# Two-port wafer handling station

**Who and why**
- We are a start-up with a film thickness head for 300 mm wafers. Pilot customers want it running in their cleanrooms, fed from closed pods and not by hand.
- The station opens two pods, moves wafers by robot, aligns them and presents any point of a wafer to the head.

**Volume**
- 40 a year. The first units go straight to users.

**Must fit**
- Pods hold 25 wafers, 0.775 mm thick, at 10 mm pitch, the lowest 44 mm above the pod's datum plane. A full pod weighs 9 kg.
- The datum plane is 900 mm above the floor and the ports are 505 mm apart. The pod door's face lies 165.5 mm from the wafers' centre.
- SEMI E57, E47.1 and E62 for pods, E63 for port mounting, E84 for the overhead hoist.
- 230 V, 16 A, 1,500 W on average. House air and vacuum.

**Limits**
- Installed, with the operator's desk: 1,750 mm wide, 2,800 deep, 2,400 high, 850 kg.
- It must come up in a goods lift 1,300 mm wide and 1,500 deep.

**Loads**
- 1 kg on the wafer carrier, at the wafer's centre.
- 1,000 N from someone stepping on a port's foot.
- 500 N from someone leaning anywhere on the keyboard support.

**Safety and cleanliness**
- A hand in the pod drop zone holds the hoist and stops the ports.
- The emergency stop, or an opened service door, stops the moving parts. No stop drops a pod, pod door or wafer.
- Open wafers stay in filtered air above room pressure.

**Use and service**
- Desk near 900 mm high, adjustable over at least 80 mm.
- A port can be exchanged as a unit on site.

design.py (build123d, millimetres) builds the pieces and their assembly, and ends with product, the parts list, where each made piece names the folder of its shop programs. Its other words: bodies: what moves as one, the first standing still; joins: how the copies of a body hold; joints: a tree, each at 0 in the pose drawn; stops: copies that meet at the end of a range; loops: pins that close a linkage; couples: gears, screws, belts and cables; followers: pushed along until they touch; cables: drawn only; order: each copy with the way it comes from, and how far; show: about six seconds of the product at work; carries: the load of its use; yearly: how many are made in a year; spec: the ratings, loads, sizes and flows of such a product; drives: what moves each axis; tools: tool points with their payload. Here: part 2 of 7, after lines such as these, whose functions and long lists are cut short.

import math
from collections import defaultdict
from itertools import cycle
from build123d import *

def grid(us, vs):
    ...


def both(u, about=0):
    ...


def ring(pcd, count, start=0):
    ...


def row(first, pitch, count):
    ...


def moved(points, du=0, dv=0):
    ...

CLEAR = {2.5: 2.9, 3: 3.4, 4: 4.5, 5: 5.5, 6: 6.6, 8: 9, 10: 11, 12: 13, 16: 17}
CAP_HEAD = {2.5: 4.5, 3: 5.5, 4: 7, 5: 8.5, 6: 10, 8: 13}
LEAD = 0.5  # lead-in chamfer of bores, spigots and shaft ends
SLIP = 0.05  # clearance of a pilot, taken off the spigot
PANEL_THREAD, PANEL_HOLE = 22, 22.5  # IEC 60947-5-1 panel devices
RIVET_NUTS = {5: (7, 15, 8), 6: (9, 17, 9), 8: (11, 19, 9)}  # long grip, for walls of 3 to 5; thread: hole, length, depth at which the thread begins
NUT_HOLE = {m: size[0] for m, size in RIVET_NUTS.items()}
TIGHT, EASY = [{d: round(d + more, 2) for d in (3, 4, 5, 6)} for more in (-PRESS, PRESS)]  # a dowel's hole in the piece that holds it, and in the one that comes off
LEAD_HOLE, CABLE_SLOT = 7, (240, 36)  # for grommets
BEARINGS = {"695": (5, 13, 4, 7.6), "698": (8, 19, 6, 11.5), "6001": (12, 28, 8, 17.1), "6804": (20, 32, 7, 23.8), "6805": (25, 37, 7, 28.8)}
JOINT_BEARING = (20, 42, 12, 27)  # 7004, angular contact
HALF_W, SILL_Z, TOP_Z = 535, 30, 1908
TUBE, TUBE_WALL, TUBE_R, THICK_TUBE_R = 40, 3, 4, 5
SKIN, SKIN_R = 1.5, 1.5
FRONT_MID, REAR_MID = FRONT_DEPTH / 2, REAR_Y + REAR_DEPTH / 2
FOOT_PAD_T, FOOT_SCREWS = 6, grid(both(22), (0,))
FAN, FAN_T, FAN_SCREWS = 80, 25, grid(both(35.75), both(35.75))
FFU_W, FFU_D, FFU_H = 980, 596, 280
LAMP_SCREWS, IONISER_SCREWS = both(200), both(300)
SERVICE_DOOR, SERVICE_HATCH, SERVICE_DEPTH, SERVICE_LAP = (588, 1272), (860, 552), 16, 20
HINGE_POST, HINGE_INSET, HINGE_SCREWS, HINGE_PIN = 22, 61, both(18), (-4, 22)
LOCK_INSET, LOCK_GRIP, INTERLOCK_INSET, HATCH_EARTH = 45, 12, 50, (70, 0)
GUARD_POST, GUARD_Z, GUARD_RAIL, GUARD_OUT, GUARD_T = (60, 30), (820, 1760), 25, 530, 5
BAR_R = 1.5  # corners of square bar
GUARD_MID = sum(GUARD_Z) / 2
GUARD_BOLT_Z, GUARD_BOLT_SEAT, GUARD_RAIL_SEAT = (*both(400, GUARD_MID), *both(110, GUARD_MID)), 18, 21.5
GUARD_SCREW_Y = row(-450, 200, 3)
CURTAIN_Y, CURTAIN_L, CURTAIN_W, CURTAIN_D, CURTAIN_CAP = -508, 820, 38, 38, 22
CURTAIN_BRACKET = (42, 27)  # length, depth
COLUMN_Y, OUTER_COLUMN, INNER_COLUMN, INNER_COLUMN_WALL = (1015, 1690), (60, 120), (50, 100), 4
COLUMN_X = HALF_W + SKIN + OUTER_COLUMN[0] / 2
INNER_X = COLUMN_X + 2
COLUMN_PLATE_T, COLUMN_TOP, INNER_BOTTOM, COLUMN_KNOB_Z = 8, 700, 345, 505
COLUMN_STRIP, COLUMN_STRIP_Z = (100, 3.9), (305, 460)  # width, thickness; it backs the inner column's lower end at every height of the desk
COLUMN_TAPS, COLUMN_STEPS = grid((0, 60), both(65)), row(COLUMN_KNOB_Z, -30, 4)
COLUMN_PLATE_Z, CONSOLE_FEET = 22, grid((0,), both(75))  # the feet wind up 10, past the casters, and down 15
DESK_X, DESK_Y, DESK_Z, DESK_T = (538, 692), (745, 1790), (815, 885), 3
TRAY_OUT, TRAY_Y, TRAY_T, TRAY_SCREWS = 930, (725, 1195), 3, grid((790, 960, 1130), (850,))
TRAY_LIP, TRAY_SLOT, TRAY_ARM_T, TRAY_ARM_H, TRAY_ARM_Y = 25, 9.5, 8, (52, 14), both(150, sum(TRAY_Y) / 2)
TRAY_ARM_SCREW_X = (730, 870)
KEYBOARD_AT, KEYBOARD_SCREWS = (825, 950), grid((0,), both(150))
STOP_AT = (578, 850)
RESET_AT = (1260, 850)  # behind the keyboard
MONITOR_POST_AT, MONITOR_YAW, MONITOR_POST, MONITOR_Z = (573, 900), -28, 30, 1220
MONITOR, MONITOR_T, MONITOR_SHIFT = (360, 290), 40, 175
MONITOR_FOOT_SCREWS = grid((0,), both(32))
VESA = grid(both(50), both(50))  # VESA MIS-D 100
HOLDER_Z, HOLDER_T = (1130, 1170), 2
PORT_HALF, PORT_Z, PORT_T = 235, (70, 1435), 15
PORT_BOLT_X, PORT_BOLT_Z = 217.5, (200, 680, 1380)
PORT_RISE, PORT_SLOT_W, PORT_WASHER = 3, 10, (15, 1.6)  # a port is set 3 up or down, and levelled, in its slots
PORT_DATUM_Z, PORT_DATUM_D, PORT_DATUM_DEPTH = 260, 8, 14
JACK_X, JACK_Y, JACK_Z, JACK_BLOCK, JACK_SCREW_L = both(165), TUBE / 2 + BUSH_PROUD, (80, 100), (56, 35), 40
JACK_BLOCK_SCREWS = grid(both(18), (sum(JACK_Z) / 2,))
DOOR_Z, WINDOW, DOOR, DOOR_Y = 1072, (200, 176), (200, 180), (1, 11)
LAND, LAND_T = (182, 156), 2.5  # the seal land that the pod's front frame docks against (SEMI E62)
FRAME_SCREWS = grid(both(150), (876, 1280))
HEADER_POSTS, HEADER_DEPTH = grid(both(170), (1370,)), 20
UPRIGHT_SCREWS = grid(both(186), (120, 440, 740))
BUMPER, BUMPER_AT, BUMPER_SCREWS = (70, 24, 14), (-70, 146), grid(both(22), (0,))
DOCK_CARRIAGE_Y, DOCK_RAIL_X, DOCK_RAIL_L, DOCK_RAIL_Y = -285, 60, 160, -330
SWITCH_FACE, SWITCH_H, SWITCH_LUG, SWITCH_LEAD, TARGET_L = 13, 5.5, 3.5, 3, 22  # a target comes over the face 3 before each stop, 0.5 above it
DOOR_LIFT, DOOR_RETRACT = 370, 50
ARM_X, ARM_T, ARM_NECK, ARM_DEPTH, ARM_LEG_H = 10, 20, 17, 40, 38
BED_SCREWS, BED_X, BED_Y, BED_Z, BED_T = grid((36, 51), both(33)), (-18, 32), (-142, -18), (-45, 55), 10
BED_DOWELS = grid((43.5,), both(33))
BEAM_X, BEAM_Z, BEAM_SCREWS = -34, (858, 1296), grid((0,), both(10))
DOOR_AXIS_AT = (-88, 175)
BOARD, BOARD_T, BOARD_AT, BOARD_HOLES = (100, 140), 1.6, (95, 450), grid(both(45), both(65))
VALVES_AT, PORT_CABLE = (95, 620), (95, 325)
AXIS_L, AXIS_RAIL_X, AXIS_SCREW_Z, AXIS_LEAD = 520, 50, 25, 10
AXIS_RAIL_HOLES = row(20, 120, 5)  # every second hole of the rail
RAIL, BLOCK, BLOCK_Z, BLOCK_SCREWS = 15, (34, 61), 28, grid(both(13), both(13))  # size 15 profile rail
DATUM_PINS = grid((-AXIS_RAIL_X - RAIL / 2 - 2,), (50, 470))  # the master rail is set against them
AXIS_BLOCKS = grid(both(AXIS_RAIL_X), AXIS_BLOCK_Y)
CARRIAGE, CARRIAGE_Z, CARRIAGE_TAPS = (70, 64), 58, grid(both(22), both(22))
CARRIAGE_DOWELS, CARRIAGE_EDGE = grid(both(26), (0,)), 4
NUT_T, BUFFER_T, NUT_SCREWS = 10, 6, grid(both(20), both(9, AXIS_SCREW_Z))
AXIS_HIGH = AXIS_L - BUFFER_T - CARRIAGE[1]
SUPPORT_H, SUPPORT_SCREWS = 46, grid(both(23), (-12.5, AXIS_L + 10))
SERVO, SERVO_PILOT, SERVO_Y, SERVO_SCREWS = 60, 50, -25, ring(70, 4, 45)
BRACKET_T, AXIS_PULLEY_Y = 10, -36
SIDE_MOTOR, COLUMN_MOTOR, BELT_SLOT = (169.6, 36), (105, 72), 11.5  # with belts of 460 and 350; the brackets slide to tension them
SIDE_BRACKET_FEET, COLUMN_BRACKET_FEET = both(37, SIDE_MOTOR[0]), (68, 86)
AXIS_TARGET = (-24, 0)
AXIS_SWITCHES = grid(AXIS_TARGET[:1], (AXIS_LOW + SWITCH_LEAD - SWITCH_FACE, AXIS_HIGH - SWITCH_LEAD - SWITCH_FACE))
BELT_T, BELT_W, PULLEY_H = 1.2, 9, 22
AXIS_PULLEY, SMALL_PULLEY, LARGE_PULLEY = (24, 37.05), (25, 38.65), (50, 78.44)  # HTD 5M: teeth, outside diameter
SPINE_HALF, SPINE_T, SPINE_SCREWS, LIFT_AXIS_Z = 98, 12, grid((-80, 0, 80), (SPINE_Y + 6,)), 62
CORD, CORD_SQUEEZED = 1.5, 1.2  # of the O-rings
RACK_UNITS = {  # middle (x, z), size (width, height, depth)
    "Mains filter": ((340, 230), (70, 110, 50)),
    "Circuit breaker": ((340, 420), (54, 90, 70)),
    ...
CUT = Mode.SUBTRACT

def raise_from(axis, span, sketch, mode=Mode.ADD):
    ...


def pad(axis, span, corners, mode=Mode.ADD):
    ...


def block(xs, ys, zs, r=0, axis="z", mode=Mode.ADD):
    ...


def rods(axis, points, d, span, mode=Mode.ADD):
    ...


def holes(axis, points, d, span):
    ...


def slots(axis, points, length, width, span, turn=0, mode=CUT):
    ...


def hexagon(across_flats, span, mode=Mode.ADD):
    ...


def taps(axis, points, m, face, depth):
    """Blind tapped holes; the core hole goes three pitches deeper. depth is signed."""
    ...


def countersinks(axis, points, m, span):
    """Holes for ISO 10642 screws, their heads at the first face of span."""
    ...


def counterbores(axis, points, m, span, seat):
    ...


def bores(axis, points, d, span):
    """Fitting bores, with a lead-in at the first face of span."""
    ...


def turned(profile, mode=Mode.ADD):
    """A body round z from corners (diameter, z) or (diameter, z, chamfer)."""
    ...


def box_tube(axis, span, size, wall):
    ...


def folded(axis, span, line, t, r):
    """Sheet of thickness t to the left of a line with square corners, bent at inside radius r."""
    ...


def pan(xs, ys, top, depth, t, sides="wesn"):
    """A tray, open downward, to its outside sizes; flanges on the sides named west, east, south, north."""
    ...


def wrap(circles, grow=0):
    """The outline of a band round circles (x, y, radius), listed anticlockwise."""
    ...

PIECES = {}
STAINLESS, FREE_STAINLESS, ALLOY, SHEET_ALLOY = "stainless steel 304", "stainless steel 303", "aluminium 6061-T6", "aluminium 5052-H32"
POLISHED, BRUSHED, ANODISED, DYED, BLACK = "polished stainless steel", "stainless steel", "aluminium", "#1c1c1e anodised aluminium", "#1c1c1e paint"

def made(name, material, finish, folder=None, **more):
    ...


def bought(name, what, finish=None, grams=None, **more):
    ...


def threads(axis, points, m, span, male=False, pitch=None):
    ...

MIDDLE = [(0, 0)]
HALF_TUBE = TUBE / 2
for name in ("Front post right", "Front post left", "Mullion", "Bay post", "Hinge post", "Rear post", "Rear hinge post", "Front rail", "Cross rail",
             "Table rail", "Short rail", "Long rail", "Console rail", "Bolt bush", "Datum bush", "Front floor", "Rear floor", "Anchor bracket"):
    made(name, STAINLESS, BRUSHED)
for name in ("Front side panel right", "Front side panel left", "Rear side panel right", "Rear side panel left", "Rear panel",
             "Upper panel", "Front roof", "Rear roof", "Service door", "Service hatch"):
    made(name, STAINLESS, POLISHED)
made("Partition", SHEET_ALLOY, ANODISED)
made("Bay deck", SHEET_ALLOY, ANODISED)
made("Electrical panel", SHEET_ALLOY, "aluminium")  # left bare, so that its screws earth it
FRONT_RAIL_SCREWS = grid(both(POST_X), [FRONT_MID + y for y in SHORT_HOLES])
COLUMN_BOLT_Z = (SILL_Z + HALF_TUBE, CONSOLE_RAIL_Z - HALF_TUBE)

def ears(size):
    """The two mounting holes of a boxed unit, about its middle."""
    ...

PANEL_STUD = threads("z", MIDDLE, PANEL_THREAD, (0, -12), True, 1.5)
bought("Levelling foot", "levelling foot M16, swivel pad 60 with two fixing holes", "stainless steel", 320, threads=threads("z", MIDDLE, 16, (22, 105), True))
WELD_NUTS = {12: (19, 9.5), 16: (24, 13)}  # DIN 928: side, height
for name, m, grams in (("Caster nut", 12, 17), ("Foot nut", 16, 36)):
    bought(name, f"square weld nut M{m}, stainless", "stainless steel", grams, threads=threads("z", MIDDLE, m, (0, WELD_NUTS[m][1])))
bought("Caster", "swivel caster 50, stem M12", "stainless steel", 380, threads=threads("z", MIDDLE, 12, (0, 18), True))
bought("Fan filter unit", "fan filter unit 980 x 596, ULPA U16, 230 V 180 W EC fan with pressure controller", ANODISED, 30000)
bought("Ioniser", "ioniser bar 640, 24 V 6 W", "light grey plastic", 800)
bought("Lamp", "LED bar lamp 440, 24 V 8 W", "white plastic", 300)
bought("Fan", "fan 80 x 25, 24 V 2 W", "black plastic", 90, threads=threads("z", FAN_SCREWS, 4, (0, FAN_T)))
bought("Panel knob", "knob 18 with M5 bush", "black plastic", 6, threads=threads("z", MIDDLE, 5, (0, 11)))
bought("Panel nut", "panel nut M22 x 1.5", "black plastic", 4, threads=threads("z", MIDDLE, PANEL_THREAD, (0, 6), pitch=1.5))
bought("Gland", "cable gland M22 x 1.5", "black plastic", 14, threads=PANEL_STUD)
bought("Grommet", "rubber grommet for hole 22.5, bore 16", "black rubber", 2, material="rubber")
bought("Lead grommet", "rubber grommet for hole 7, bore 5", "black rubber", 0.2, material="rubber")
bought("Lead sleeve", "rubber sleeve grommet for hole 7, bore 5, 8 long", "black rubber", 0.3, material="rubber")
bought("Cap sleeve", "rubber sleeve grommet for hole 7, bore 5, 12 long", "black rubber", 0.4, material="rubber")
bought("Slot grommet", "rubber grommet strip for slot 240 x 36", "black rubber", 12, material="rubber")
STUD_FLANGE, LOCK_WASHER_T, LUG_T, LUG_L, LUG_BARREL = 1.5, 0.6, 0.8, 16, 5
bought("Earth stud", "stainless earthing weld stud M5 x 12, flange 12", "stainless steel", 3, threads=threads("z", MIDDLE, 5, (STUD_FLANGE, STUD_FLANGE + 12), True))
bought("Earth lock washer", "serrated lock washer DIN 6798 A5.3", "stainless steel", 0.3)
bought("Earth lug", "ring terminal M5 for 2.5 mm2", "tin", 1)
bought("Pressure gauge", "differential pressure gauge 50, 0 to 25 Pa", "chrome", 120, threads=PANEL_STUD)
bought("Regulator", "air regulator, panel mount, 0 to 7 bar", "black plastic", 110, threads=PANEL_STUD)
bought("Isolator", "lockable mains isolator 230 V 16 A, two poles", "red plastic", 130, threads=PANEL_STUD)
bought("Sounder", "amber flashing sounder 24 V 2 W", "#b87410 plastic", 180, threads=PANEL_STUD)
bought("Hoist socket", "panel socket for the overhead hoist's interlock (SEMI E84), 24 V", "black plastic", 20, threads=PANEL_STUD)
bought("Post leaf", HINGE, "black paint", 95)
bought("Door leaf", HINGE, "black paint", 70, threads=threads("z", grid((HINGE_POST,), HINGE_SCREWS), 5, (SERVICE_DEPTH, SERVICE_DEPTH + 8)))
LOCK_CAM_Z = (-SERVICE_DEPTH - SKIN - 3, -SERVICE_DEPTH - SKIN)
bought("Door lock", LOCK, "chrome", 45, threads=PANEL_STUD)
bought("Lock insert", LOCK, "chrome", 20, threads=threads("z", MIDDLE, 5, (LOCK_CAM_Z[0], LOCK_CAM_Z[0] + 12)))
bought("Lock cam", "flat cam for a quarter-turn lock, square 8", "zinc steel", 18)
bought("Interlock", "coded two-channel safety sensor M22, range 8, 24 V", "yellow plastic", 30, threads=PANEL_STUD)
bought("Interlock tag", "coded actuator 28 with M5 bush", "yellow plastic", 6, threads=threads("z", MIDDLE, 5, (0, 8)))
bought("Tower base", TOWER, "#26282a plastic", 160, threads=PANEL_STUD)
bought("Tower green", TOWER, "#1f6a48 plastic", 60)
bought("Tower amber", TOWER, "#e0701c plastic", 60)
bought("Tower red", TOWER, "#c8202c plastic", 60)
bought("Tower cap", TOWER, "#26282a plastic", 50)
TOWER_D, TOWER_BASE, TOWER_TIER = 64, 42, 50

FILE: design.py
for name, what, finish, grams in (
    ("Mains filter", "mains filter 230 V 16 A", "zinc steel", 450),
    ("Circuit breaker", "circuit breaker 230 V 16 A, two poles, with earth terminal", "light grey plastic", 300),
    ("Contactor", "safety contactor, four poles 20 A, mirror contact, coil 24 V", "grey plastic", 480),
    ("Safety relay", "two-channel safety relay 24 V with monitored reset input, instant contacts and contacts delayed 0.5 s", "yellow plastic", 280),
    ("Curtain relay", "two-channel safety relay 24 V for a light curtain, with enable input, self-resetting", "yellow plastic", 240),
    ("Port contactor", "safety contactor, four poles 20 A at 24 V DC, mirror contact, coil 24 V", "grey plastic", 480),
    ("Motor contactor", "safety contactor, two poles in series, 63 A at 24 V DC, mirror contact, coil 24 V", "grey plastic", 560),
    ("Motor supply", "power supply 230 V to 24 V 40 A, 60 A for 4 s", ANODISED, 1900),
    ("Motor fuses", "fuse terminal block 24 V, three ways of 15 A", "light grey plastic", 180),
    ("Logic fuses", "fuse terminal block 24 V, one way of 10 A and seven of 2 A", "light grey plastic", 160),
    ("Drive supply", "power supply 230 V to 48 V 20 A", ANODISED, 1900),
    ("Logic supply", "power supply 230 V to 24 V 20 A", ANODISED, 1600),
    ("Robot drives", "four-axis servo drive 48 V, 15 A peak an axis, 24 V logic inlet, brake output, braking resistor, safe stop 1 and safe torque off", "dark grey paint", 2600),
    ("Stage drives", "three-axis controller 24 V with separate logic inlet, fused 10 A feed and step output for a servo, two stepper drivers 2 A, safe torque off", "dark grey paint", 1400),
    ("Computer", "fanless industrial computer 24 V 60 W with digital I/O and RS-232", "black paint", 3800),
    ("Air panel", "air and vacuum manifold with filter, pressure switches and latching 24 V valves", ANODISED, 1700),
):
    bought(name, what, finish, grams)


def make_weld_nut(m):
    side, height = WELD_NUTS[m]
    with BuildPart() as part:
        block(both(side / 2), both(side / 2), (0, height), 1)
        holes("z", MIDDLE, m, (0, height))
    return part.part


def make_levelling_foot():
    with BuildPart() as part:
        turned([(0, 0), (60, 0), (60, FOOT_PAD_T), (34, FOOT_PAD_T), (24, 14), (16, 14), (16, 105, 1), (0, 105)])
        hexagon(19, (14, 22))
        holes("z", FOOT_SCREWS, CLEAR[5], (0, FOOT_PAD_T))
    return part.part


def make_caster():
    with BuildPart() as part:
        turned([(0, 18), (12, 18, 1), (12, 0), (44, 0), (44, -10), (0, -10)])
        pad("x", both(15), [(-18, -10), (18, -10), (30, -46, 5), (10, -46, 5)])
        rods("x", [(20, -41)], 50, both(11))
    return part.part


def make_fan_filter_unit():
    with BuildPart() as part:
        block(both(HALF_W - 3), both(FFU_D / 2), (0, 3))
        block(both(FFU_W / 2), both(FFU_D / 2), (3, FFU_H))
        rods("z", MIDDLE, 340, (FFU_H, FFU_H + 40))
        holes("z", MIDDLE, 300, (FFU_H - 60, FFU_H + 40))
        rods("z", MIDDLE, 110, (FFU_H - 60, FFU_H + 20))
        block(both(FFU_W / 2 - 25), both(FFU_D / 2 - 25), (0, 8), mode=CUT)
        holes("z", moved(FRONT_RAIL_SCREWS, 0, -FRONT_MID), CLEAR[5], (0, 3))
    return part.part


def bar_unit(screws, depth):
    with BuildPart() as part:
        block(both(screws[1] + 20), both(14), (0, 3), 3)
        block(both(screws[1] - 15), both(14), (0, depth), 5, "x")
        holes("z", grid(screws, (0,)), CLEAR[5], (0, 3))
    return part.part


def make_ioniser():
    return bar_unit(IONISER_SCREWS, 50)


def make_lamp():
    return bar_unit(LAMP_SCREWS, 22)


def make_fan():
    with BuildPart() as part:
        block(both(FAN / 2), both(FAN / 2), (0, FAN_T), 3)
        holes("z", MIDDLE, FAN - 4, (0, FAN_T))
        rods("z", MIDDLE, 32, (0, FAN_T))
        slots("z", MIDDLE, FAN - 1, 5, (0, 3), 0, Mode.ADD)
        slots("z", MIDDLE, FAN - 1, 5, (0, 3), 90, Mode.ADD)
        holes("z", FAN_SCREWS, 4, (0, FAN_T))
    return part.part


def make_panel_knob():
    with BuildPart() as part:
        turned([(5, 0), (11, 0), (11, 7), (18, 9), (18, 15, 2), (0, 15), (0, 11), (5, 11)])
    return part.part


def make_panel_nut():
    with BuildPart() as part:
        hexagon(28, (0, 6))
        holes("z", MIDDLE, PANEL_THREAD, (0, 6))
    return part.part


def panel_device(profile, bore=0):
    """What stands above the panel, on the threaded neck that goes through it."""
    turned([(bore, -12), (PANEL_THREAD, -12), (PANEL_THREAD, 0), *profile, (bore, profile[-1][1])])


def make_gland():
    with BuildPart() as part:
        panel_device([(28, 0), (28, 5), (24, 5), (24, 22, 4)], 12)
    return part.part


def make_grommet():
    with BuildPart() as part:
        turned([(16, -6), (PANEL_HOLE + 0.2, -6, 1), (PANEL_HOLE + 0.2, 0), (28, 0), (28, 2, 1), (16, 2)])
    return part.part


def make_lead_grommet(length):
    with BuildPart() as part:
        turned([(5, -length), (LEAD_HOLE + 0.1, -length, 0.3), (LEAD_HOLE + 0.1, 0), (8.6, 0), (8.6, 1), (5, 1)])
    return part.part


def make_slot_grommet():
    with BuildPart() as part:
        for grow, span, mode in ((0.2, (-5, 0), Mode.ADD), (7, (0, 1.5), Mode.ADD), (-3, (-5, 1.5), CUT)):
            slots("z", MIDDLE, *[size + grow for size in CABLE_SLOT], span, 0, mode)
    return part.part


def make_earth_stud():
    with BuildPart() as part:
        turned([(0, 0), (12, 0), (12, STUD_FLANGE), (5, STUD_FLANGE), (5, STUD_FLANGE + 12, LEAD), (0, STUD_FLANGE + 12)])
    return part.part


def make_earth_lug():
    with BuildPart() as part:
        slots("z", [(0, 1.5)], 13, 10, (0, LUG_T), 90, Mode.ADD)
        rods("y", [(0, LUG_BARREL / 2 + 0.2)], LUG_BARREL, (6.5, LUG_L))
        holes("y", [(0, LUG_BARREL / 2 + 0.2)], 4, (10, LUG_L))
        holes("z", MIDDLE, 5.3, (0, LUG_T))
    return part.part


def make_pressure_gauge():
    with BuildPart() as part:
        panel_device([(54, 0), (54, 34, 3), (44, 34), (44, 31)])
    return part.part


def make_regulator():
    with BuildPart() as part:
        panel_device([(50, 0), (50, 6), (34, 8), (32, 40, 3)])
    return part.part


def make_isolator():
    with BuildPart() as part:
        panel_device([(64, 0), (64, 14, 2)])
        block(both(7), both(28), (14, 34), 4)
    return part.part


def make_sounder():
    with BuildPart() as part:
        panel_device([(120, 0), (120, 22), (110, 22), (104, 58, 12)])
    return part.part


def make_hoist_socket():
    with BuildPart() as part:
        panel_device([(28, 0), (28, 5, 1), (18, 5), (18, -4)])
    return part.part


def make_interlock():
    with BuildPart() as part:
        panel_device([(28, 0), (28, 4, 1)])
    return part.part


def make_interlock_tag():
    with BuildPart() as part:
        turned([(5, 0), (28, 0), (28, 9, 1), (0, 9), (0, 8), (5, 8)])
    return part.part


KNUCKLE_D, KNUCKLE_HALF, HINGE_HALF, HINGE_SEAT = 12, 15, 30, 8


def make_post_leaf():
    """The door leaf's lug comes down on its top."""
    (x, z), xs = HINGE_PIN, both(10, -HINGE_POST)
    with BuildPart() as part:
        block(xs, both(HINGE_HALF), (0, z), 2)
        for ys in ((-HINGE_HALF, -KNUCKLE_HALF), (KNUCKLE_HALF, HINGE_HALF)):
            block((xs[1] - 2, x), ys, (z - KNUCKLE_D / 2, z))
            rods("y", [HINGE_PIN], KNUCKLE_D, ys)
        rods("y", [HINGE_PIN], 6, both(HINGE_HALF))
        counterbores("z", grid((-HINGE_POST,), HINGE_SCREWS), 5, (z, 0), HINGE_SEAT)
    return part.part


def make_door_leaf():
    (x, z), ys, thick = HINGE_PIN, both(KNUCKLE_HALF - 0.05), (SERVICE_DEPTH, SERVICE_DEPTH + 8)
    with BuildPart() as part:
        block((x + 9, HINGE_POST + 10), both(HINGE_HALF), thick, 2)
        block((x, x + 10), ys, thick)
        rods("y", [HINGE_PIN], KNUCKLE_D, ys)
        block((x, x + 4), both(KNUCKLE_HALF - 3), (z, z + 13))
        holes("y", [HINGE_PIN], 6.06, ys)
        holes("z", grid((HINGE_POST,), HINGE_SCREWS), 5, thick)
    return part.part


def make_door_lock():
    """The insert's lug runs in a quarter of its head."""
    with BuildPart() as part:
        panel_device([(34, 0), (34, 10, 2)], 12.06)
        block((-3, 10), (-3, 10), (0.96, 5.04), mode=CUT)
    return part.part


def make_lock_insert():
    low, seat = LOCK_CAM_Z
    with BuildPart() as part:
        rods("z", MIDDLE, 12, (seat, 5))
        block((0, 9), both(3), (1, 5))
        block(both(4), both(4), (low, 10), 1)
        holes("z", MIDDLE, 5, (low, low + 12))
    return part.part


def make_lock_cam():
    with BuildPart() as part:
        block((-9, LOCK_INSET - SERVICE_LAP + LOCK_GRIP), both(9), LOCK_CAM_Z, 5)
        block(both(4.05), both(4.05), LOCK_CAM_Z, 1, mode=CUT)
    return part.part


def make_tower_base():
    with BuildPart() as part:
        panel_device([(TOWER_D, 0), (TOWER_D, TOWER_BASE)])
    return part.part


def make_tower_tier():
    with BuildPart() as part:
        turned([(0, 0), (TOWER_D, 0, 1), (TOWER_D, TOWER_TIER, 1), (0, TOWER_TIER)])
    return part.part


def make_tower_cap():
    with BuildPart() as part:
        turned([(0, 0), (TOWER_D, 0), (TOWER_D, 62, 5), (0, 62)])
    return part.part


def boxed_unit(size):
    """A boxed unit on its back, z out of the panel, with ears and two terminal rows."""
    w, h, d = size
    with BuildPart() as part:
        block(both(w / 2), both(h / 2), (0, d), 3)
        block(both(min(w / 2, 25)), both(h / 2 + 15), (0, 3), 3)
        for y in both(h / 2 - 12):
            block(both(w / 2 - 6), both(6, y), (d, d + 10))
            block(both(w / 2 - 8), both(4, y), (d + 4, d + 10), mode=CUT)
        holes("z", ears(size), CLEAR[4], (0, 3))
    return part.part


def make_rack_unit(name):
    return boxed_unit(RACK_UNITS[name][1])


# ======================================================================================
# Guards and light curtain
# ======================================================================================
made("Guard post", ALLOY, ANODISED)
made("Guard rail", ALLOY, ANODISED)
made("Guard rail dark", ALLOY, DYED, "guard_rail")
made("Guard", "PC", "clear")
made("Curtain bracket", SHEET_ALLOY, BLACK)
CURTAIN = "safety light curtain 820, type 4, 24 V, sender and receiver"
CURTAIN_NECK = (GUARD_Z[1] - GUARD_Z[0] - GUARD_RAIL - CURTAIN_L) / 2
bought("Curtain bar", CURTAIN, "#d9b21e paint", 1100)
bought("Curtain window", CURTAIN, "#2a1c10 plastic", 60)
bought("Curtain cap", CURTAIN, "black plastic", 50, threads=threads("z", MIDDLE, 5, (CURTAIN_NECK, CURTAIN_NECK - 15)))
GUARD_RAIL_Z = both(GUARD_Z[1] - GUARD_MID)


def make_guard_post():
    """Solid, since each rail's whole moment goes through one screw."""
    w, d = GUARD_POST
    with BuildPart() as part:
        block(both(w / 2), both(d / 2), both(GUARD_RAIL_Z[1] + 15), BAR_R)
        counterbores("x", grid((0,), [z - GUARD_MID for z in GUARD_BOLT_Z]), 8, (w / 2, -w / 2), GUARD_BOLT_SEAT - w / 2)
        counterbores("y", grid((w / 2 - GUARD_RAIL / 2,), GUARD_RAIL_Z), 8, (d / 2, -d / 2), GUARD_RAIL_SEAT - d / 2)
    return part.part


def make_guard_rail():
    half = both(GUARD_RAIL / 2)
    with BuildPart() as part:
        block(half, (-GUARD_OUT, 0), half, BAR_R, "y")
        taps("y", MIDDLE, 8, 0, -24)
        holes("x", grid(GUARD_SCREW_Y, (0,)), 5, half)
        holes("z", [(0, CURTAIN_Y)], CLEAR[5], half)
    return part.part


def make_guard():
    with BuildPart() as part:
        block((0, GUARD_T), (CURTAIN_Y + 24, GUARD_POST[1]), both(GUARD_RAIL_Z[1] + GUARD_RAIL / 2), 8, "x")
        holes("x", grid(GUARD_SCREW_Y, GUARD_RAIL_Z), CLEAR[6], (0, GUARD_T))
    return part.part


def make_curtain_bar():
    with BuildPart() as part:
        block(both(CURTAIN_W / 2), both(CURTAIN_D / 2), both(CURTAIN_L / 2), 7)
        block((-CURTAIN_W / 2, 3 - CURTAIN_W / 2), both(10), both(CURTAIN_L / 2), mode=CUT)
    return part.part


def make_curtain_window():
    with BuildPart() as part:
        block((0.5 - CURTAIN_W / 2, 3 - CURTAIN_W / 2), both(10), both(CURTAIN_L / 2))
    return part.part


def make_curtain_cap():
    with BuildPart() as part:
        block(both(CURTAIN_W / 2 + 1), both(CURTAIN_D / 2 + 1), (0, CURTAIN_CAP - 6), 7)
        turned([(0, 0), (30, 0), (30, CURTAIN_CAP), (18, CURTAIN_CAP + 4), (18, CURTAIN_NECK - 8), (25, CURTAIN_NECK - 8), (25, CURTAIN_NECK), (0, CURTAIN_NECK)])
        holes("z", MIDDLE, 5, (CURTAIN_NECK - 15, CURTAIN_NECK))
    return part.part


def make_curtain_bracket():
    """Rides on the upper rail's end, over the bar's cap."""
    (length, depth), w = CURTAIN_BRACKET, GUARD_RAIL / 2 + SKIN + 0.3
    with BuildPart() as part:
        folded("y", both(length / 2), [(w, SKIN - depth), (w, SKIN), (-w, SKIN), (-w, SKIN - depth)], SKIN, SKIN_R)
        holes("z", MIDDLE, CLEAR[5], (0, SKIN))
    return part.part


# ======================================================================================
# Console
# ======================================================================================
for name in ("Outer column", "Inner column", "Column plate", "Column strip", "Desk plate", "Tray bearer", "Tray arm", "Monitor post", "Monitor foot", "Monitor plate"):
    made(name, ALLOY, ANODISED)
made("Desk", STAINLESS, BRUSHED)
made("Scanner holder", STAINLESS, BRUSHED)
made("Keyboard tray", SHEET_ALLOY, BLACK)
bought("Column glide", "telescope glide for tube 120 x 60 on 100 x 50", "black plastic", 40)  # its gripping ribs are left off
CONSOLE_FOOT_Z = (12, 52)
bought("Console foot", "levelling foot M8 x 40, swivel pad 30", "stainless steel", 35, threads=threads("z", MIDDLE, 8, CONSOLE_FOOT_Z, True))
bought("Column knob", "clamping knob 40, M8 x 25", "white plastic", 32, threads=threads("z", MIDDLE, 8, (0, -25), True))
bought("Keyboard", "cleanroom keyboard with trackball, USB", "#dcdcda plastic", 1300, threads=threads("z", KEYBOARD_SCREWS, 4, (0, 10)))
bought("Trackball", PIECES["Keyboard"]["bought"], "#303034 plastic", 40)
bought("Monitor", "17 inch LCD monitor 24 V 25 W, VESA 100", "#d8d8d6 plastic", 3200, threads=threads("x", VESA, 4, (0, 10)))
bought("Screen", PIECES["Monitor"]["bought"], "#18181a plastic", 500)
SCANNER = "hand barcode scanner, USB"
bought("Scanner", SCANNER, "#cfcfcb plastic", 150, threads=threads("x", grid(both(15), (0,)), 4, (0, 10)))
bought("Scanner window", SCANNER, "#5a0c12 plastic", 20)
bought("Scanner boot", SCANNER, "black rubber", 20)
STOP = "emergency stop button 40 with shroud, two NC contacts"
bought("Stop shroud", STOP, "#e09418 plastic", 90, threads=PANEL_STUD)
bought("Stop button", STOP, "red plastic", 15)
bought("Reset button", "flush push button 22, one NO contact, 24 V", "blue plastic", 30, threads=PANEL_STUD)
INNER_TOP = DESK_Z[1] - DESK_T - COLUMN_PLATE_T
MONITOR_AT = Pos(*MONITOR_POST_AT, DESK_Z[1]) * Rot(Z=MONITOR_YAW)
MONITOR_FOOT_T, MONITOR_PLATE_T = 10, 4
MONITOR_POST_SCREWS = grid((0,), both(90, MONITOR_Z - DESK_Z[1]))
HOLDER_SCREWS = grid((0,), [z - DESK_Z[1] for z in HOLDER_Z])
SCANNER_AT = (66, -12, sum(HOLDER_Z) / 2 - DESK_Z[1])


def make_outer_column():
    w = OUTER_COLUMN[0] / 2
    with BuildPart() as part:
        box_tube("z", (COLUMN_PLATE_Z + COLUMN_PLATE_T, COLUMN_TOP), OUTER_COLUMN, TUBE_WALL)
        holes("x", grid((0,), COLUMN_BOLT_Z), CLEAR[6], (-w, 0))
        holes("x", grid((0,), COLUMN_BOLT_Z), 11, (0, w))
        holes("x", [(0, COLUMN_KNOB_Z)], CLEAR[8], (0, w))
    return part.part


def make_inner_column():
    with BuildPart() as part:
        box_tube("z", (INNER_BOTTOM, INNER_TOP), INNER_COLUMN, INNER_COLUMN_WALL)
        holes("x", grid((0,), COLUMN_STEPS), NUT_HOLE[8], (0, INNER_COLUMN[0] / 2))
    return part.part


def make_column_strip():
    """Held by the outer column's upper screw. It is milled to the gap that the two tubes leave, less 0.1, and its top leads the inner column in."""
    (w, t), (low, top) = COLUMN_STRIP, COLUMN_STRIP_Z
    with BuildPart() as part:
        pad("y", both(w / 2), [(0, low), (t, low), (t, top - 10), (t - 1.5, top), (0, top)])
        holes("x", [(0, COLUMN_BOLT_Z[1])], CLEAR[6], (0, t))
    return part.part


def make_column_plate():
    with BuildPart() as part:
        block(both(25), both(88), (0, COLUMN_PLATE_T), 12)
        holes("z", CONSOLE_FEET, 8, (0, COLUMN_PLATE_T))
    return part.part


def make_console_foot():
    with BuildPart() as part:
        turned([(0, 0), (30, 0), (30, 4), (14, 7), (8, 7), (8, CONSOLE_FOOT_Z[1], 1), (0, CONSOLE_FOOT_Z[1])])
        hexagon(13, (7, CONSOLE_FOOT_Z[0]))
    return part.part


def make_desk_plate():
    """Tops an inner column; the near one also carries the monitor's post."""
    with BuildPart() as part:
        block((-25, 85), (-165, 78), (0, COLUMN_PLATE_T), 6)
        holes("z", COLUMN_TAPS + moved(MONITOR_FEET, -INNER_X, -COLUMN_Y[0]), 5, (0, COLUMN_PLATE_T))
    return part.part


def make_column_glide():
    (w, d), (iw, id_) = OUTER_COLUMN, INNER_COLUMN
    with BuildPart() as part:
        block(both(w / 2), both(d / 2), (0, 12), TUBE_R)
        block(both(w / 2 - TUBE_WALL), both(d / 2 - TUBE_WALL), (-25, 0), 1)
        block(both(iw / 2, INNER_X - COLUMN_X), both(id_ / 2), (-25, 12), mode=CUT)
    return part.part


def make_column_knob():
    with BuildPart() as part:
        turned([(0, -25), (8, -25, 1), (8, 0), (16, 0), (16, 10), (40, 14), (40, 26, 4), (0, 26)])
    return part.part


DESK_SCREWS = [p for y in COLUMN_Y for p in moved(COLUMN_TAPS, INNER_X, y)]
MONITOR_FEET = [tuple((MONITOR_AT * Pos(*p)).position)[:2] for p in MONITOR_FOOT_SCREWS]
DESK_CABLE = (615, 1120)


def make_desk():
    top = (DESK_Z[1] - DESK_T, DESK_Z[1])
    with BuildPart() as part:
        pan(DESK_X, DESK_Y, DESK_Z[1], DESK_Z[1] - DESK_Z[0], DESK_T, "esn")
        holes("z", DESK_SCREWS + MONITOR_FEET, CLEAR[5], top)
        holes("z", [DESK_CABLE], PANEL_HOLE, top)
        holes("y", [STOP_AT], PANEL_HOLE, (DESK_Y[0], DESK_Y[0] + DESK_T))
        holes("x", TRAY_SCREWS, CLEAR[5], (DESK_X[1] - DESK_T, DESK_X[1]))
        holes("x", [RESET_AT], PANEL_HOLE, (DESK_X[1] - DESK_T, DESK_X[1]))
    return part.part


TRAY_Z = (DESK_Z[0] - TRAY_T, DESK_Z[0])
BEARER_AT = (INNER_X + INNER_COLUMN[0] / 2 + HALF_TUBE, sum(TRAY_Y) / 2, TRAY_Z[0] - TRAY_ARM_H[0] / 2)


def make_tray_bearer():
    """Welded across the near inner column; it takes the moment of both arms in torsion. The hole vents it."""
    with BuildPart() as part:
        box_tube("y", both((TRAY_ARM_Y[1] - TRAY_ARM_Y[0] - TRAY_ARM_T) / 2), (TUBE, TUBE), TUBE_WALL)
        holes("z", MIDDLE, CLEAR[3], (-HALF_TUBE, 0))
    return part.part


def make_tray_arm():
    (deep, shallow), top, (root, knee), tip = TRAY_ARM_H, TRAY_Z[0], both(TRAY_ARM_H[0] / 2, BEARER_AT[0]), TRAY_OUT - 10
    with BuildPart() as part:
        pad("y", both(TRAY_ARM_T / 2), [(root, top, 3), (root, top - deep, 3), (knee, top - deep, 30), (tip, top - shallow, 3), (tip, top, 3)])
        taps("z", grid(TRAY_ARM_SCREW_X, (0,)), 3, top, -8)
    return part.part


def make_keyboard_tray():
    """It lies on the two arms, and its lip carries the front edge between them; the slots let it find their height."""
    with BuildPart() as part:
        folded("y", TRAY_Y, [(DESK_X[1], 864), (DESK_X[1], TRAY_Z[0]), (TRAY_OUT, TRAY_Z[0]), (TRAY_OUT, TRAY_Z[1] - TRAY_LIP)], TRAY_T, 4)
        slots("x", TRAY_SCREWS, TRAY_SLOT, CLEAR[5], (DESK_X[1], DESK_X[1] + TRAY_T), 90)
        holes("z", moved(KEYBOARD_SCREWS, *KEYBOARD_AT), CLEAR[4], TRAY_Z)
        countersinks("z", grid(TRAY_ARM_SCREW_X, TRAY_ARM_Y), 3, TRAY_Z[::-1])
    return part.part


KEY_DECK = Pos(0, 0, 36) * Rot(Y=9)
TRACKBALL_AT = (30, 185)


def make_keyboard():
    with BuildPart() as part:
        pad("y", both(235), [(-118, 0, 3), (122, 0, 3), (122, 16.7, 5), (-118, 54.7, 5)])
        with Locations(KEY_DECK):
            with Locations(*grid(row(-92, 23, 5), row(-205, 23, 15))):
                Box(18, 18, 12)
            with Locations(TRACKBALL_AT):
                Cylinder(22, 16, mode=CUT)
        holes("z", KEYBOARD_SCREWS, 4, (0, 10))
    return part.part


def make_trackball():
    with BuildPart() as part:
        turned([(0, -8), (44, -8), (44, 2), (36, 9), (20, 14), (0, 15)])
    return part.part


def make_monitor_foot():
    with BuildPart() as part:
        block(both(20), both(42), (0, MONITOR_FOOT_T), 8)
        holes("z", MONITOR_FOOT_SCREWS, CLEAR[5], (0, MONITOR_FOOT_T))
    return part.part


def make_monitor_post():
    half = MONITOR_POST / 2
    with BuildPart() as part:
        block(both(half), both(half), (MONITOR_FOOT_T, MONITOR_Z - DESK_Z[1] + 140), BAR_R)
        taps("x", MONITOR_POST_SCREWS, 5, half, -8)
        taps("y", HOLDER_SCREWS, 5, -half, 8)
    return part.part


MONITOR_MIDDLE = (MONITOR_SHIFT, MONITOR_Z - DESK_Z[1])
MONITOR_PLATE_X = (MONITOR_POST / 2, MONITOR_POST / 2 + MONITOR_PLATE_T)


def make_monitor_plate():
    y, z = MONITOR_MIDDLE
    with BuildPart() as part:
        pad("x", MONITOR_PLATE_X, [(-15, z - 110, 5), (20, z - 110, 5), (y + 65, z - 65, 10), (y + 65, z + 65, 10), (20, z + 110, 5), (-15, z + 110, 5)])
        holes("x", MONITOR_POST_SCREWS, CLEAR[5], MONITOR_PLATE_X)
        holes("x", moved(VESA, y, z), CLEAR[4], MONITOR_PLATE_X)
    return part.part


def make_monitor():
    w, h = MONITOR[0] / 2, MONITOR[1] / 2
    with BuildPart() as part:
        block((0, 14), both(w - 45), both(h - 35), 15, "x")
        block((14, MONITOR_T), both(w), both(h), 8, "x")
        block((MONITOR_T - 4, MONITOR_T), both(w - 20), both(h - 19), mode=CUT)
        holes("x", VESA, 4, (0, 10))
    return part.part


def make_screen():
    with BuildPart() as part:
        block((MONITOR_T - 4, MONITOR_T - 1), both(MONITOR[0] / 2 - 20), both(MONITOR[1] / 2 - 19))
    return part.part


def make_scanner_holder():
    x, _, z = SCANNER_AT
    side = -MONITOR_POST / 2
    with BuildPart() as part:
        folded("z", both(32, z), [(-14, side - HOLDER_T), (x - HOLDER_T, side - HOLDER_T), (x - HOLDER_T, side - 62)], HOLDER_T, HOLDER_T)
        holes("y", HOLDER_SCREWS, CLEAR[5], (side - HOLDER_T, side))
        holes("x", grid(both(15, side - 38), (z,)), CLEAR[4], (x - HOLDER_T, x))
    return part.part


SCANNER_GRIP = Pos(27, 30, 55) * Rot(X=-58)


def make_scanner():
    with BuildPart() as part:
        pad("x", (0, 54), [(-45, -30, 4), (70, -30, 8), (78, 35, 10), (130, 85, 10), (90, 135, 10), (-45, 62, 20)])
        with Locations(SCANNER_GRIP):
            Cylinder(24, 190, align=(Align.CENTER, Align.CENTER, Align.MIN))
        holes("x", grid(both(15), (0,)), 4, (0, 10))
    return part.part


def make_scanner_window():
    with BuildPart() as part:
        block((0, 57), (-49, 50), (-26, 30))
        block((0, 54), (-45, 50), (-26, 30), mode=CUT)
    return part.part


def make_scanner_boot():
    with BuildPart() as part:
        turned([(0, 190), (44, 190), (40, 250), (24, 290, 3), (0, 290)])
    return part.part


def make_stop_shroud():
    with BuildPart() as part:
        panel_device([(70, 0, 3), (70, 58, 2), (62, 58), (62, 12)])
    return part.part


def make_stop_button():
    with BuildPart() as part:
        turned([(0, 12), (22, 12), (22, 32), (40, 32), (40, 44, 5), (0, 44)])
    return part.part


def make_reset_button():
    with BuildPart() as part:
        panel_device([(29, 0), (29, 9, 1), (24, 9), (24, 7), (22, 7), (22, 8.5)])
    return part.part


# ======================================================================================
# Standard parts
# ======================================================================================
SCREW_KINDS = {"Cap screw": "ISO4762", "Button screw": "ISO7380", "Sunk screw": "ISO10642", "Set screw": "ISO4026"}
SOCKET = {2.5: 2, 3: 2.5, 4: 3, 5: 4, 6: 5, 8: 6}
NUTS = {5: (8, 4.7), 8: (13, 6.8)}
SPACER_FLATS, SPACER_STUD = 8, 6
bought("Nut M5", "ISO4032 M5")
bought("Nut M8", "ISO4032 M8")
bought("Washer M5", "ISO7089 M5")
for m, (_, length, plain) in RIVET_NUTS.items():
    bought(f"Rivet nut M{m}", f"stainless blind rivet nut M{m}, thin head", "stainless steel", m - 3, threads=threads("z", MIDDLE, m, (-plain, -length)))
for length in (20, 50, 75):
    bought(f"Spacer {length}", f"hexagon spacer M5 x {length}, male and female", "stainless steel", round(length * 0.4),
           threads=threads("z", MIDDLE, 5, (0, -SPACER_STUD), True) + threads("z", MIDDLE, 5, (length, length - 12)))
bought("Board spacer", "hexagon spacer M3 x 10, male and female", "brass", 2, threads=threads("z", MIDDLE, 3, (0, -6), True) + threads("z", MIDDLE, 3, (10, 3)))
for size in BEARINGS:
    bought(f"Inner ring {size}", f"BEARING {size}")
    bought(f"Outer ring {size}", f"BEARING {size}")
for name, grams in (("Inner ring 7004", 35), ("Outer ring 7004", 32)):
    bought(name, "sealed angular contact ball bearing 7004, 20 x 42 x 12, 25 degrees", "steel", grams)
SKIN_SCREW_L = 16
bought("Skin screw", f"stainless flanged button screw ISO 7380-2 M5 x {SKIN_SCREW_L}", "stainless steel", 3, threads=threads("z", MIDDLE, 5, (0, -SKIN_SCREW_L), True))


def make_screw(kind, m, length):
    shank = [(0, -length), (m, -length, 0.12 * m)]
    head, top, key = {
        "Cap screw": ([(m, 0), (CAP_HEAD[m], 0), (CAP_HEAD[m], m, 0.1 * m)], m, SOCKET[m]),
        "Button screw": ([(m, 0), (1.9 * m, 0), (1.9 * m, 0.08 * m), (1.55 * m, 0.33 * m), (0.9 * m, 0.55 * m)], 0.55 * m, 0.62 * m),
        "Flanged screw": ([(m, 0), (2.36 * m, 0), (2.36 * m, 0.18 * m), (1.7 * m, 0.18 * m), (1.4 * m, 0.4 * m), (0.9 * m, 0.55 * m)], 0.55 * m, 0.62 * m),
        "Sunk screw": ([(m, -0.62 * m), (2.24 * m, 0)], 0, 0.62 * m),
        "Set screw": ([(m, 0)], 0, 0.5 * m),
    }[kind]
    with BuildPart() as part:
        turned([*shank, *head, (0, top)])
        hexagon(key, (top - 0.45 * m, top), CUT)
    return part.part


def make_nut(m):
    with BuildPart() as part:
        hexagon(NUTS[m][0], (0, NUTS[m][1]))
        holes("z", MIDDLE, m, (0, NUTS[m][1]))
    return part.part


def make_rivet_nut(m):
    """Its flush head and the bulge that setting raises behind the wall are left off."""
    d, length, plain = RIVET_NUTS[m]
    with BuildPart() as part:
        turned([(m, -length), (d, -length, 0.3), (d, 0), (m + 0.6, 0), (m + 0.6, -plain), (m, -plain)])
    return part.part


def make_o_ring(bore):
    with BuildPart() as part:
        Torus((bore + CORD) / 2, CORD / 2)
    return part.part


def make_spacer(length, m=5, across_flats=SPACER_FLATS, depth=12):
    with BuildPart() as part:
        hexagon(across_flats, (0, length))
        rods("z", MIDDLE, m, (-SPACER_STUD, 0))
        holes("z", MIDDLE, m, (length - depth, length))
    return part.part


def make_board_spacer():
    return make_spacer(10, 3, 5.5, 7)


def make_dowel(d, length):
    with BuildPart() as part:
        turned([(0, 0), (d, 0, 0.1 * d), (d, length, 0.1 * d), (0, length)])
    return part.part


def sleeve(bore, outside, span):
    with BuildPart() as part:
        turned([(bore, span[0]), (outside, span[0]), (outside, span[1]), (bore, span[1])])
    return part.part


def make_inner_ring(size):
    bore, _, width, race = BEARINGS[size]
    return sleeve(bore, race, (0, width))


def make_outer_ring(size):
    _, outside, width, race = BEARINGS[size]
    with BuildPart() as part:
        turned([(race + 0.1, 0), (outside, 0, 0.3), (outside, width, 0.3), (race + 0.1, width)])
    return part.part


def make_joint_inner_ring():
    """With its row of balls as one band."""
    bore, _, width, race = JOINT_BEARING
    with BuildPart() as part:
        turned([(bore, 0, 0.3), (race, 0), (race, 3), (35, 3), (35, width - 3), (race, width - 3), (race, width), (bore, width, 0.3)])
    return part.part


def make_joint_outer_ring():
    _, outside, width, race = JOINT_BEARING
    with BuildPart() as part:
        turned([(race + 4, 0), (outside, 0, 0.3), (outside, width, 0.3), (race + 4, width), (race + 4, width - 2.97), (35.06, width - 2.97), (35.06, 2.97), (race + 4, 2.97)])
    return part.part

def make_pulley(size, bore, hub):
    """A flanged timing pulley: nose, hub with its set screw hole toward +x, then the teeth."""
    teeth, outside = size
    with BuildPart() as part:
        turned([(bore, 0), (bore + 3, 0), (bore + 3, 1), (hub, 1), (hub, 10), (outside + 4, 10), (outside + 4, 11), (outside, 11),
                (outside, PULLEY_H - 1), (outside + 4, PULLEY_H - 1), (outside + 4, PULLEY_H), (bore, PULLEY_H)])
        holes("z", ring(outside - 1, teeth), 3, (11, PULLEY_H - 1))
        holes("x", [(0, 5.5)], 4, (0, hub / 2))
    return part.part


def bought_pulley(name, size, bore, hub, grams):
    bought(name, f"timing pulley HTD 5M, {size[0]} teeth, bore {bore}", ANODISED, grams, threads=threads("x", [(0, 5.5)], 4, (hub / 2, bore / 2)))


def make_belt(diameters, distance, width=BELT_W, thick=BELT_T, idlers=()):
    """A toothed belt by its back; the teeth are left off."""
    wheels = [(0, 0, diameters[0] / 2), (distance, 0, diameters[1] / 2), *idlers]
    with BuildPart() as part:
        raise_from("z", both(width / 2), wrap(wheels, thick))
        raise_from("z", both(width / 2), wrap(wheels), CUT)
    return part.part


# ======================================================================================
# Ball screw axis: the same pieces lift both doors and the robot, and move the measuring chuck
# ======================================================================================
GUIDE, DOCK_GUIDE = f"profile rail 15 x {AXIS_L} with two preloaded blocks", f"profile rail 15 x {DOCK_RAIL_L} with one block"
BLOCK_THREADS = threads("z", BLOCK_SCREWS, 4, (BLOCK_Z, BLOCK_Z - 7))
bought("Rail", GUIDE, "steel", 750)
bought("Rail block", GUIDE, "steel", 180, threads=BLOCK_THREADS)
BALL_SCREW = "ball screw 16 x 10 with nut, buffers and end supports (paired angular-contact and plain ball bearing)"
bought("Ball screw", BALL_SCREW, "steel", 880)
bought("Ball nut", BALL_SCREW, "steel", 240)
bought("Fixed support", BALL_SCREW, "blackened steel", 420)
bought("Free support", BALL_SCREW, "blackened steel", 320)
bought("Screw buffer", BALL_SCREW, "black rubber", 6)
SERVO_THREADS = threads("z", SERVO_SCREWS, 5, (0, -10))
SMALL_SERVO, LIFT_SERVO = "servo motor 24 V 100 W 0.32 N m with built-in drive, logic inlet, encoder and power-off brake, flange 60, shaft 10", "servo motor 48 V 200 W 0.64 N m with multi-turn absolute encoder and power-off brake, flange 60, shaft 10"
bought("Axis motor", SMALL_SERVO, "black paint", 850, threads=SERVO_THREADS)
bought("Axis motor shaft", SMALL_SERVO, "steel", 200)
bought("Lift motor", LIFT_SERVO, "black paint", 1100, threads=SERVO_THREADS)
bought("Lift motor shaft", LIFT_SERVO, "steel", 280)
bought_pulley("Axis pulley", AXIS_PULLEY, 10, 25, 40)
bought("Axis belt", "timing belt HTD 460-5M-9", "black rubber", 16)
bought("Lift belt", "timing belt HTD 350-5M-9", "black rubber", 12)
bought("Limit switch", "inductive proximity switch 8 x 25, range 1.5, 24 V PNP", "orange plastic", 3)
bought("Switch target", f"steel hexagon stand-off 8 x {TARGET_L}, stud M5", "zinc steel", 10, threads=threads("z", MIDDLE, 5, (0, -SPACER_STUD), True))
for name in ("Carriage", "Motor bracket", "Lift motor bracket"):
    made(name, ALLOY, ANODISED)
AXIS_SHAFT, AXIS_FLAT, AXIS_END = 10, 4.5, AXIS_PULLEY_Y - PULLEY_H


def rail_holes(length):
    return grid((0,), range(20, length, 60))


def profile_rail(length, from_below=False):
    with BuildPart() as part:
        half = RAIL / 2
        pad("y", (0, length), [(-half, 0), (half, 0), (half, 7), (half - 2, 9), (half, 11), (half, RAIL), (-half, RAIL), (-half, 11), (2 - half, 9), (-half, 7)])
        if from_below:
            holes("z", rail_holes(length), 5, (0, 8))
        else:
            counterbores("z", rail_holes(length), 4, (RAIL, 0), 10)
    return part.part


def make_rail():
    return profile_rail(AXIS_L)


def make_rail_block():
    half = RAIL / 2 + 0.04
    with BuildPart() as part:
        block(both(BLOCK[0] / 2), both(BLOCK[1] / 2), (4, BLOCK_Z), 1.5, "y")
        pad("y", both(BLOCK[1] / 2), [(-half, 0), (half, 0), (half, 7), (half - 2, 9), (half, 11), (half, RAIL + 0.04), (-half, RAIL + 0.04), (-half, 11), (2 - half, 9), (-half, 7)], CUT)
        holes("z", BLOCK_SCREWS, 4, (BLOCK_Z - 7, BLOCK_Z))
    return part.part


def make_ball_screw():
    """Along z, with its lock nut; the flat for the pulley looks toward +x."""
    with BuildPart() as part:
        turned([(0, AXIS_END), (AXIS_SHAFT, AXIS_END, LEAD), (AXIS_SHAFT, AXIS_PULLEY_Y), (12, AXIS_PULLEY_Y), (12, -33), (19, -33), (19, -25.05), (12, -25.05), (12, 0.05),
                (16, 0.05), (16, AXIS_L - 0.5), (10, AXIS_L - 0.5), (10, AXIS_L + 16), (0, AXIS_L + 16)])
        block((AXIS_FLAT, 8), both(8), (AXIS_END, AXIS_PULLEY_Y - 1), mode=CUT)
    return part.part


def make_ball_nut():
    with BuildPart() as part:
        block(both(26), (-NUT_T, 0), both(16.5, AXIS_SCREW_Z), 5, "y")
        rods("y", [(0, AXIS_SCREW_Z)], 28, (0, 36))
        holes("y", [(0, AXIS_SCREW_Z)], 16.06, (-NUT_T, 36))
        holes("y", NUT_SCREWS, CLEAR[5], (-NUT_T, 0))
    return part.part


def screw_support(ys, journal):
    with BuildPart() as part:
        pad("y", ys, [(-30, 0), (30, 0), (30, 33), (17, 33), (17, SUPPORT_H), (-17, SUPPORT_H), (-17, 33), (-30, 33)])
        holes("y", [(0, AXIS_SCREW_Z)], journal + 0.04, ys)
        counterbores("z", [(x, y) for x, y in SUPPORT_SCREWS if ys[0] < y < ys[1]], 6, (33, 0), 26)
    return part.part


def make_fixed_support():
    return screw_support((-25, 0), 12)


def make_free_support():
    return screw_support((AXIS_L, AXIS_L + 20), 10)


def make_screw_buffer():
    with BuildPart() as part:
        block(both(14), (0, BUFFER_T), (10, SUPPORT_H), 2, "y")
        holes("y", [(0, AXIS_SCREW_Z)], 18, (0, BUFFER_T))
    return part.part


def make_servo(length):
    """Flange on z = 0, shaft toward +z, plug on the +x side."""
    with BuildPart() as part:
        block(both(SERVO / 2), both(SERVO / 2), (28 - length, 0), 4)
        rods("z", MIDDLE, 56, (-length, 28 - length))
        rods("z", MIDDLE, SERVO_PILOT - SLIP, (0, 3))
        block((20, 42), both(12), (2 - length, 26 - length), 2)
        holes("z", MIDDLE, AXIS_SHAFT + 0.04, (-20, 3))
        holes("z", MIDDLE, 28.1, (-60.05, -19.95))
        holes("z", SERVO_SCREWS, 5, (-10, 0))
    return part.part


def make_servo_shaft():
    end = SERVO_Y - AXIS_END
    with BuildPart() as part:
        turned([(0, -60), (28, -60), (28, -20), (AXIS_SHAFT, -20), (AXIS_SHAFT, end, LEAD), (0, end)])
        block((AXIS_FLAT, 8), both(8), (12, end), mode=CUT)
    return part.part


def belt_span(motor):
    return math.hypot(motor[0], motor[1] - AXIS_SCREW_Z)


def make_axis_belt(motor):
    return make_belt((AXIS_PULLEY[1], AXIS_PULLEY[1]), belt_span(motor))


def make_limit_switch():
    with BuildPart() as part:
        block(both(4), (-6, SWITCH_FACE + 6), (0, SWITCH_LUG), 1)
        block(both(4), both(6, SWITCH_FACE), (0, SWITCH_H), 1)
        holes("z", MIDDLE, CLEAR[3], (0, SWITCH_LUG))
    return part.part


def make_peg(length, m=5, across_flats=SPACER_FLATS, stud=SPACER_STUD):
    with BuildPart() as part:
        hexagon(across_flats, (0, length))
        rods("z", MIDDLE, m, (-stud, 0))
    return part.part


BLOCK_BOLTS = [p for at in AXIS_BLOCKS for p in moved(BLOCK_SCREWS, *at)]


def make_carriage():
    """The master rail's blocks lie against its edge. The lift saddle is dowelled to its face, a door bed to its side."""
    w, half = CARRIAGE
    with BuildPart() as part:
        block(both(w), both(half), (BLOCK_Z, CARRIAGE_Z), 3)
        block(both(27), (-half, 26 - half), (9, BLOCK_Z))
        block((-w, -AXIS_RAIL_X - BLOCK[0] / 2), both(half - 4), (BLOCK_Z - CARRIAGE_EDGE, BLOCK_Z))
        block(both(14.5), both(half), (9, 40), mode=CUT)
        counterbores("z", BLOCK_BOLTS, 4, (CARRIAGE_Z, BLOCK_Z), 42)
        holes("z", CARRIAGE_TAPS, 6, (BLOCK_Z, CARRIAGE_Z))
        taps("y", NUT_SCREWS, 5, -half, 12)
        taps("z", [AXIS_TARGET], 5, BLOCK_Z, 8)
        taps("x", [(y, z) for z, y in BED_SCREWS], 5, w, -13)
        holes("x", [(y, z) for z, y in BED_DOWELS], TIGHT[4], (w - 8, w))
        holes("z", CARRIAGE_DOWELS, TIGHT[5], (CARRIAGE_Z - 10, CARRIAGE_Z))
    return part.part


BRACKET_Y = (SERVO_Y - BRACKET_T, SERVO_Y)


def motor_bracket(corners, motor, feet):
    with BuildPart() as part:
        pad("y", BRACKET_Y, corners)
        bores("y", [motor], SERVO_PILOT, BRACKET_Y[::-1])
        holes("y", moved(SERVO_SCREWS, *motor), CLEAR[5], BRACKET_Y)
        taps("z", grid(feet, (sum(BRACKET_Y) / 2,)), 5, 0, 12)
    return part.part


def make_motor_bracket():
    x, z = SIDE_MOTOR
    return motor_bracket([(x - 44, 0), (x + 44, 0), (x + 44, 20, 3), (x + 32, z + 32, 5), (x - 32, z + 32, 5), (x - 44, 20, 3)], SIDE_MOTOR, SIDE_BRACKET_FEET)


def make_lift_motor_bracket():
    x, z = COLUMN_MOTOR
    return motor_bracket([(62, 0), (SPINE_HALF, 0), (x + 31, z - 31, 8), (x + 31, z + 31, 5), (x - 31, z + 31, 5), (62, 25, 8)], COLUMN_MOTOR, COLUMN_BRACKET_FEET)


def axis_holes(axis, span, to_plate, feet):
    """The holes that a ball screw axis needs in its plate; to_plate maps its (x, y) there."""
    for points, d in ((grid(both(AXIS_RAIL_X), AXIS_RAIL_HOLES), 4), (SUPPORT_SCREWS, 6), (AXIS_SWITCHES, 3), (DATUM_PINS, TIGHT[4])):
        holes(axis, [to_plate(*p) for p in points], d, span)
    slots(axis, [to_plate(x, sum(BRACKET_Y) / 2) for x in feet], BELT_SLOT, CLEAR[5], span)


# ======================================================================================
# Load port: plate, covers and wheeled base
# ======================================================================================
for name in ("Port plate", "Window frame", "Upright right", "Upright left", "Stage gusset", "Base cheek", "Stage deck"):
    made(name, ALLOY, ANODISED)
for name in ("Header cover", "Lower cover", "Stage skirt"):
    made(name, STAINLESS, POLISHED)
made("Jack block", ALLOY, ANODISED)
made("Port gasket", "foam", "black foam")  # closed-cell, self-adhesive
made("Stage floor", STAINLESS, BRUSHED)
made("Stage top", ALLOY, BLACK)
made("Runner right", ALLOY, BLACK)
made("Runner left", ALLOY, BLACK)
made("Apron", "steel S355", BLACK)
made("Kick plate", SHEET_ALLOY, "#3a3a3c paint")
made("Tread pad", STAINLESS, BRUSHED)
made("Port board", "FR4", "green")
bought("Wheel", "polyamide roller 40 x 20, bore 8", "black plastic", 28)
bought("Toe roller", "polyamide roller 20 x 20, bore 8", "black plastic", 6)
bought("Axle", "ISO2338 8x50")
bought("Port washer", "hardened small washer ISO 7092 M8", "stainless steel", 1.5)
bought("Bumper", "rubber bumper 70 x 24 x 14 with two M4 bushes", "#2c2c2e rubber", 32, threads=threads("z", BUMPER_SCREWS, 4, (0, 10)))
bought("Protrusion sensor", "retro-reflective laser sensor 24 V PNP", "black plastic", 20)
bought("Reflector", "micro-prism reflector in a holder 16 x 36", "black plastic", 8)
bought("Load button", "illuminated membrane key 96 x 22, 24 V, self-adhesive", "white plastic", 8)
VALVES = (100, 70, 45)
bought("Valve block", "valve manifold, eight coils 24 V 1 W: two detented 5/2 valves, one closed-centre 5/3 valve, latching ejector with check valve and vacuum switch",
       "light grey plastic", 520)
PORT_PLATE_Y, BOARD_Y = (-PORT_T, 0), -PORT_T - 10
CYLINDER_Z = DOOR_AXIS_AT[1] + AXIS_HIGH
ARM_SLOT = ((-21, ARM_X + ARM_T / 2 + 4), (CYLINDER_Z - DOOR_LIFT - 30, CYLINDER_Z + 150))
BEAM_HOLES = [p for z in BEAM_Z for p in moved(BEAM_SCREWS, BEAM_X, z)]
OPENING_Z = both(WINDOW[1], DOOR_Z)
PORT_BOLTS, PORT_DATUMS = grid(both(PORT_BOLT_X), PORT_BOLT_Z), grid(both(PORT_BOLT_X), (PORT_DATUM_Z,))


def rise_slots(points, width, span):
    slots("y", points, width + 2 * PORT_RISE, width, span, 90)


def make_port_plate():
    """The datum slot on the mullion's side takes the frame's pin, which sets the ports' pitch."""
    with BuildPart() as part:
        block(both(PORT_HALF), PORT_PLATE_Y, PORT_Z, 3, "y")
        block(both(WINDOW[0]), (-PORT_T, -LAND_T), OPENING_Z, 10, "y", CUT)
        block(both(LAND[0]), PORT_PLATE_Y, both(LAND[1], DOOR_Z), 10, "y", CUT)
        block(ARM_SLOT[0], PORT_PLATE_Y, ARM_SLOT[1], 8, "y", CUT)
        holes("y", BEAM_HOLES, 3, PORT_PLATE_Y)
        rise_slots(PORT_BOLTS, PORT_SLOT_W, PORT_PLATE_Y)
        rise_slots(PORT_DATUMS, PORT_DATUM_D + 0.2, PORT_PLATE_Y)
        holes("y", [p for x in JACK_X for p in moved(JACK_BLOCK_SCREWS, x)], 6, PORT_PLATE_Y)
        holes("y", FRAME_SCREWS + UPRIGHT_SCREWS, CLEAR[5], PORT_PLATE_Y)
        holes("y", HEADER_POSTS, 5, PORT_PLATE_Y)
        holes("y", moved(BOARD_HOLES, *BOARD_AT), 3, PORT_PLATE_Y)
        holes("y", moved(ears(VALVES), *VALVES_AT), 4, PORT_PLATE_Y)
        holes("y", [PORT_CABLE], 30, PORT_PLATE_Y)
        axis_holes("y", PORT_PLATE_Y, lambda x, y: (x + DOOR_AXIS_AT[0], y + DOOR_AXIS_AT[1]), SIDE_BRACKET_FEET)
    return part.part


def make_jack_block():
    """On the port plate's back. Its set screw stands on the frame's sill and is locked by a nut: two of them set a port's height and roll before it is bolted."""
    length, depth = JACK_BLOCK
    with BuildPart() as part:
        block(both(length / 2), (0, depth), JACK_Z)
        holes("y", JACK_BLOCK_SCREWS, CLEAR[6], (0, depth))
        holes("z", [(0, JACK_Y)], 8, JACK_Z)
    return part.part
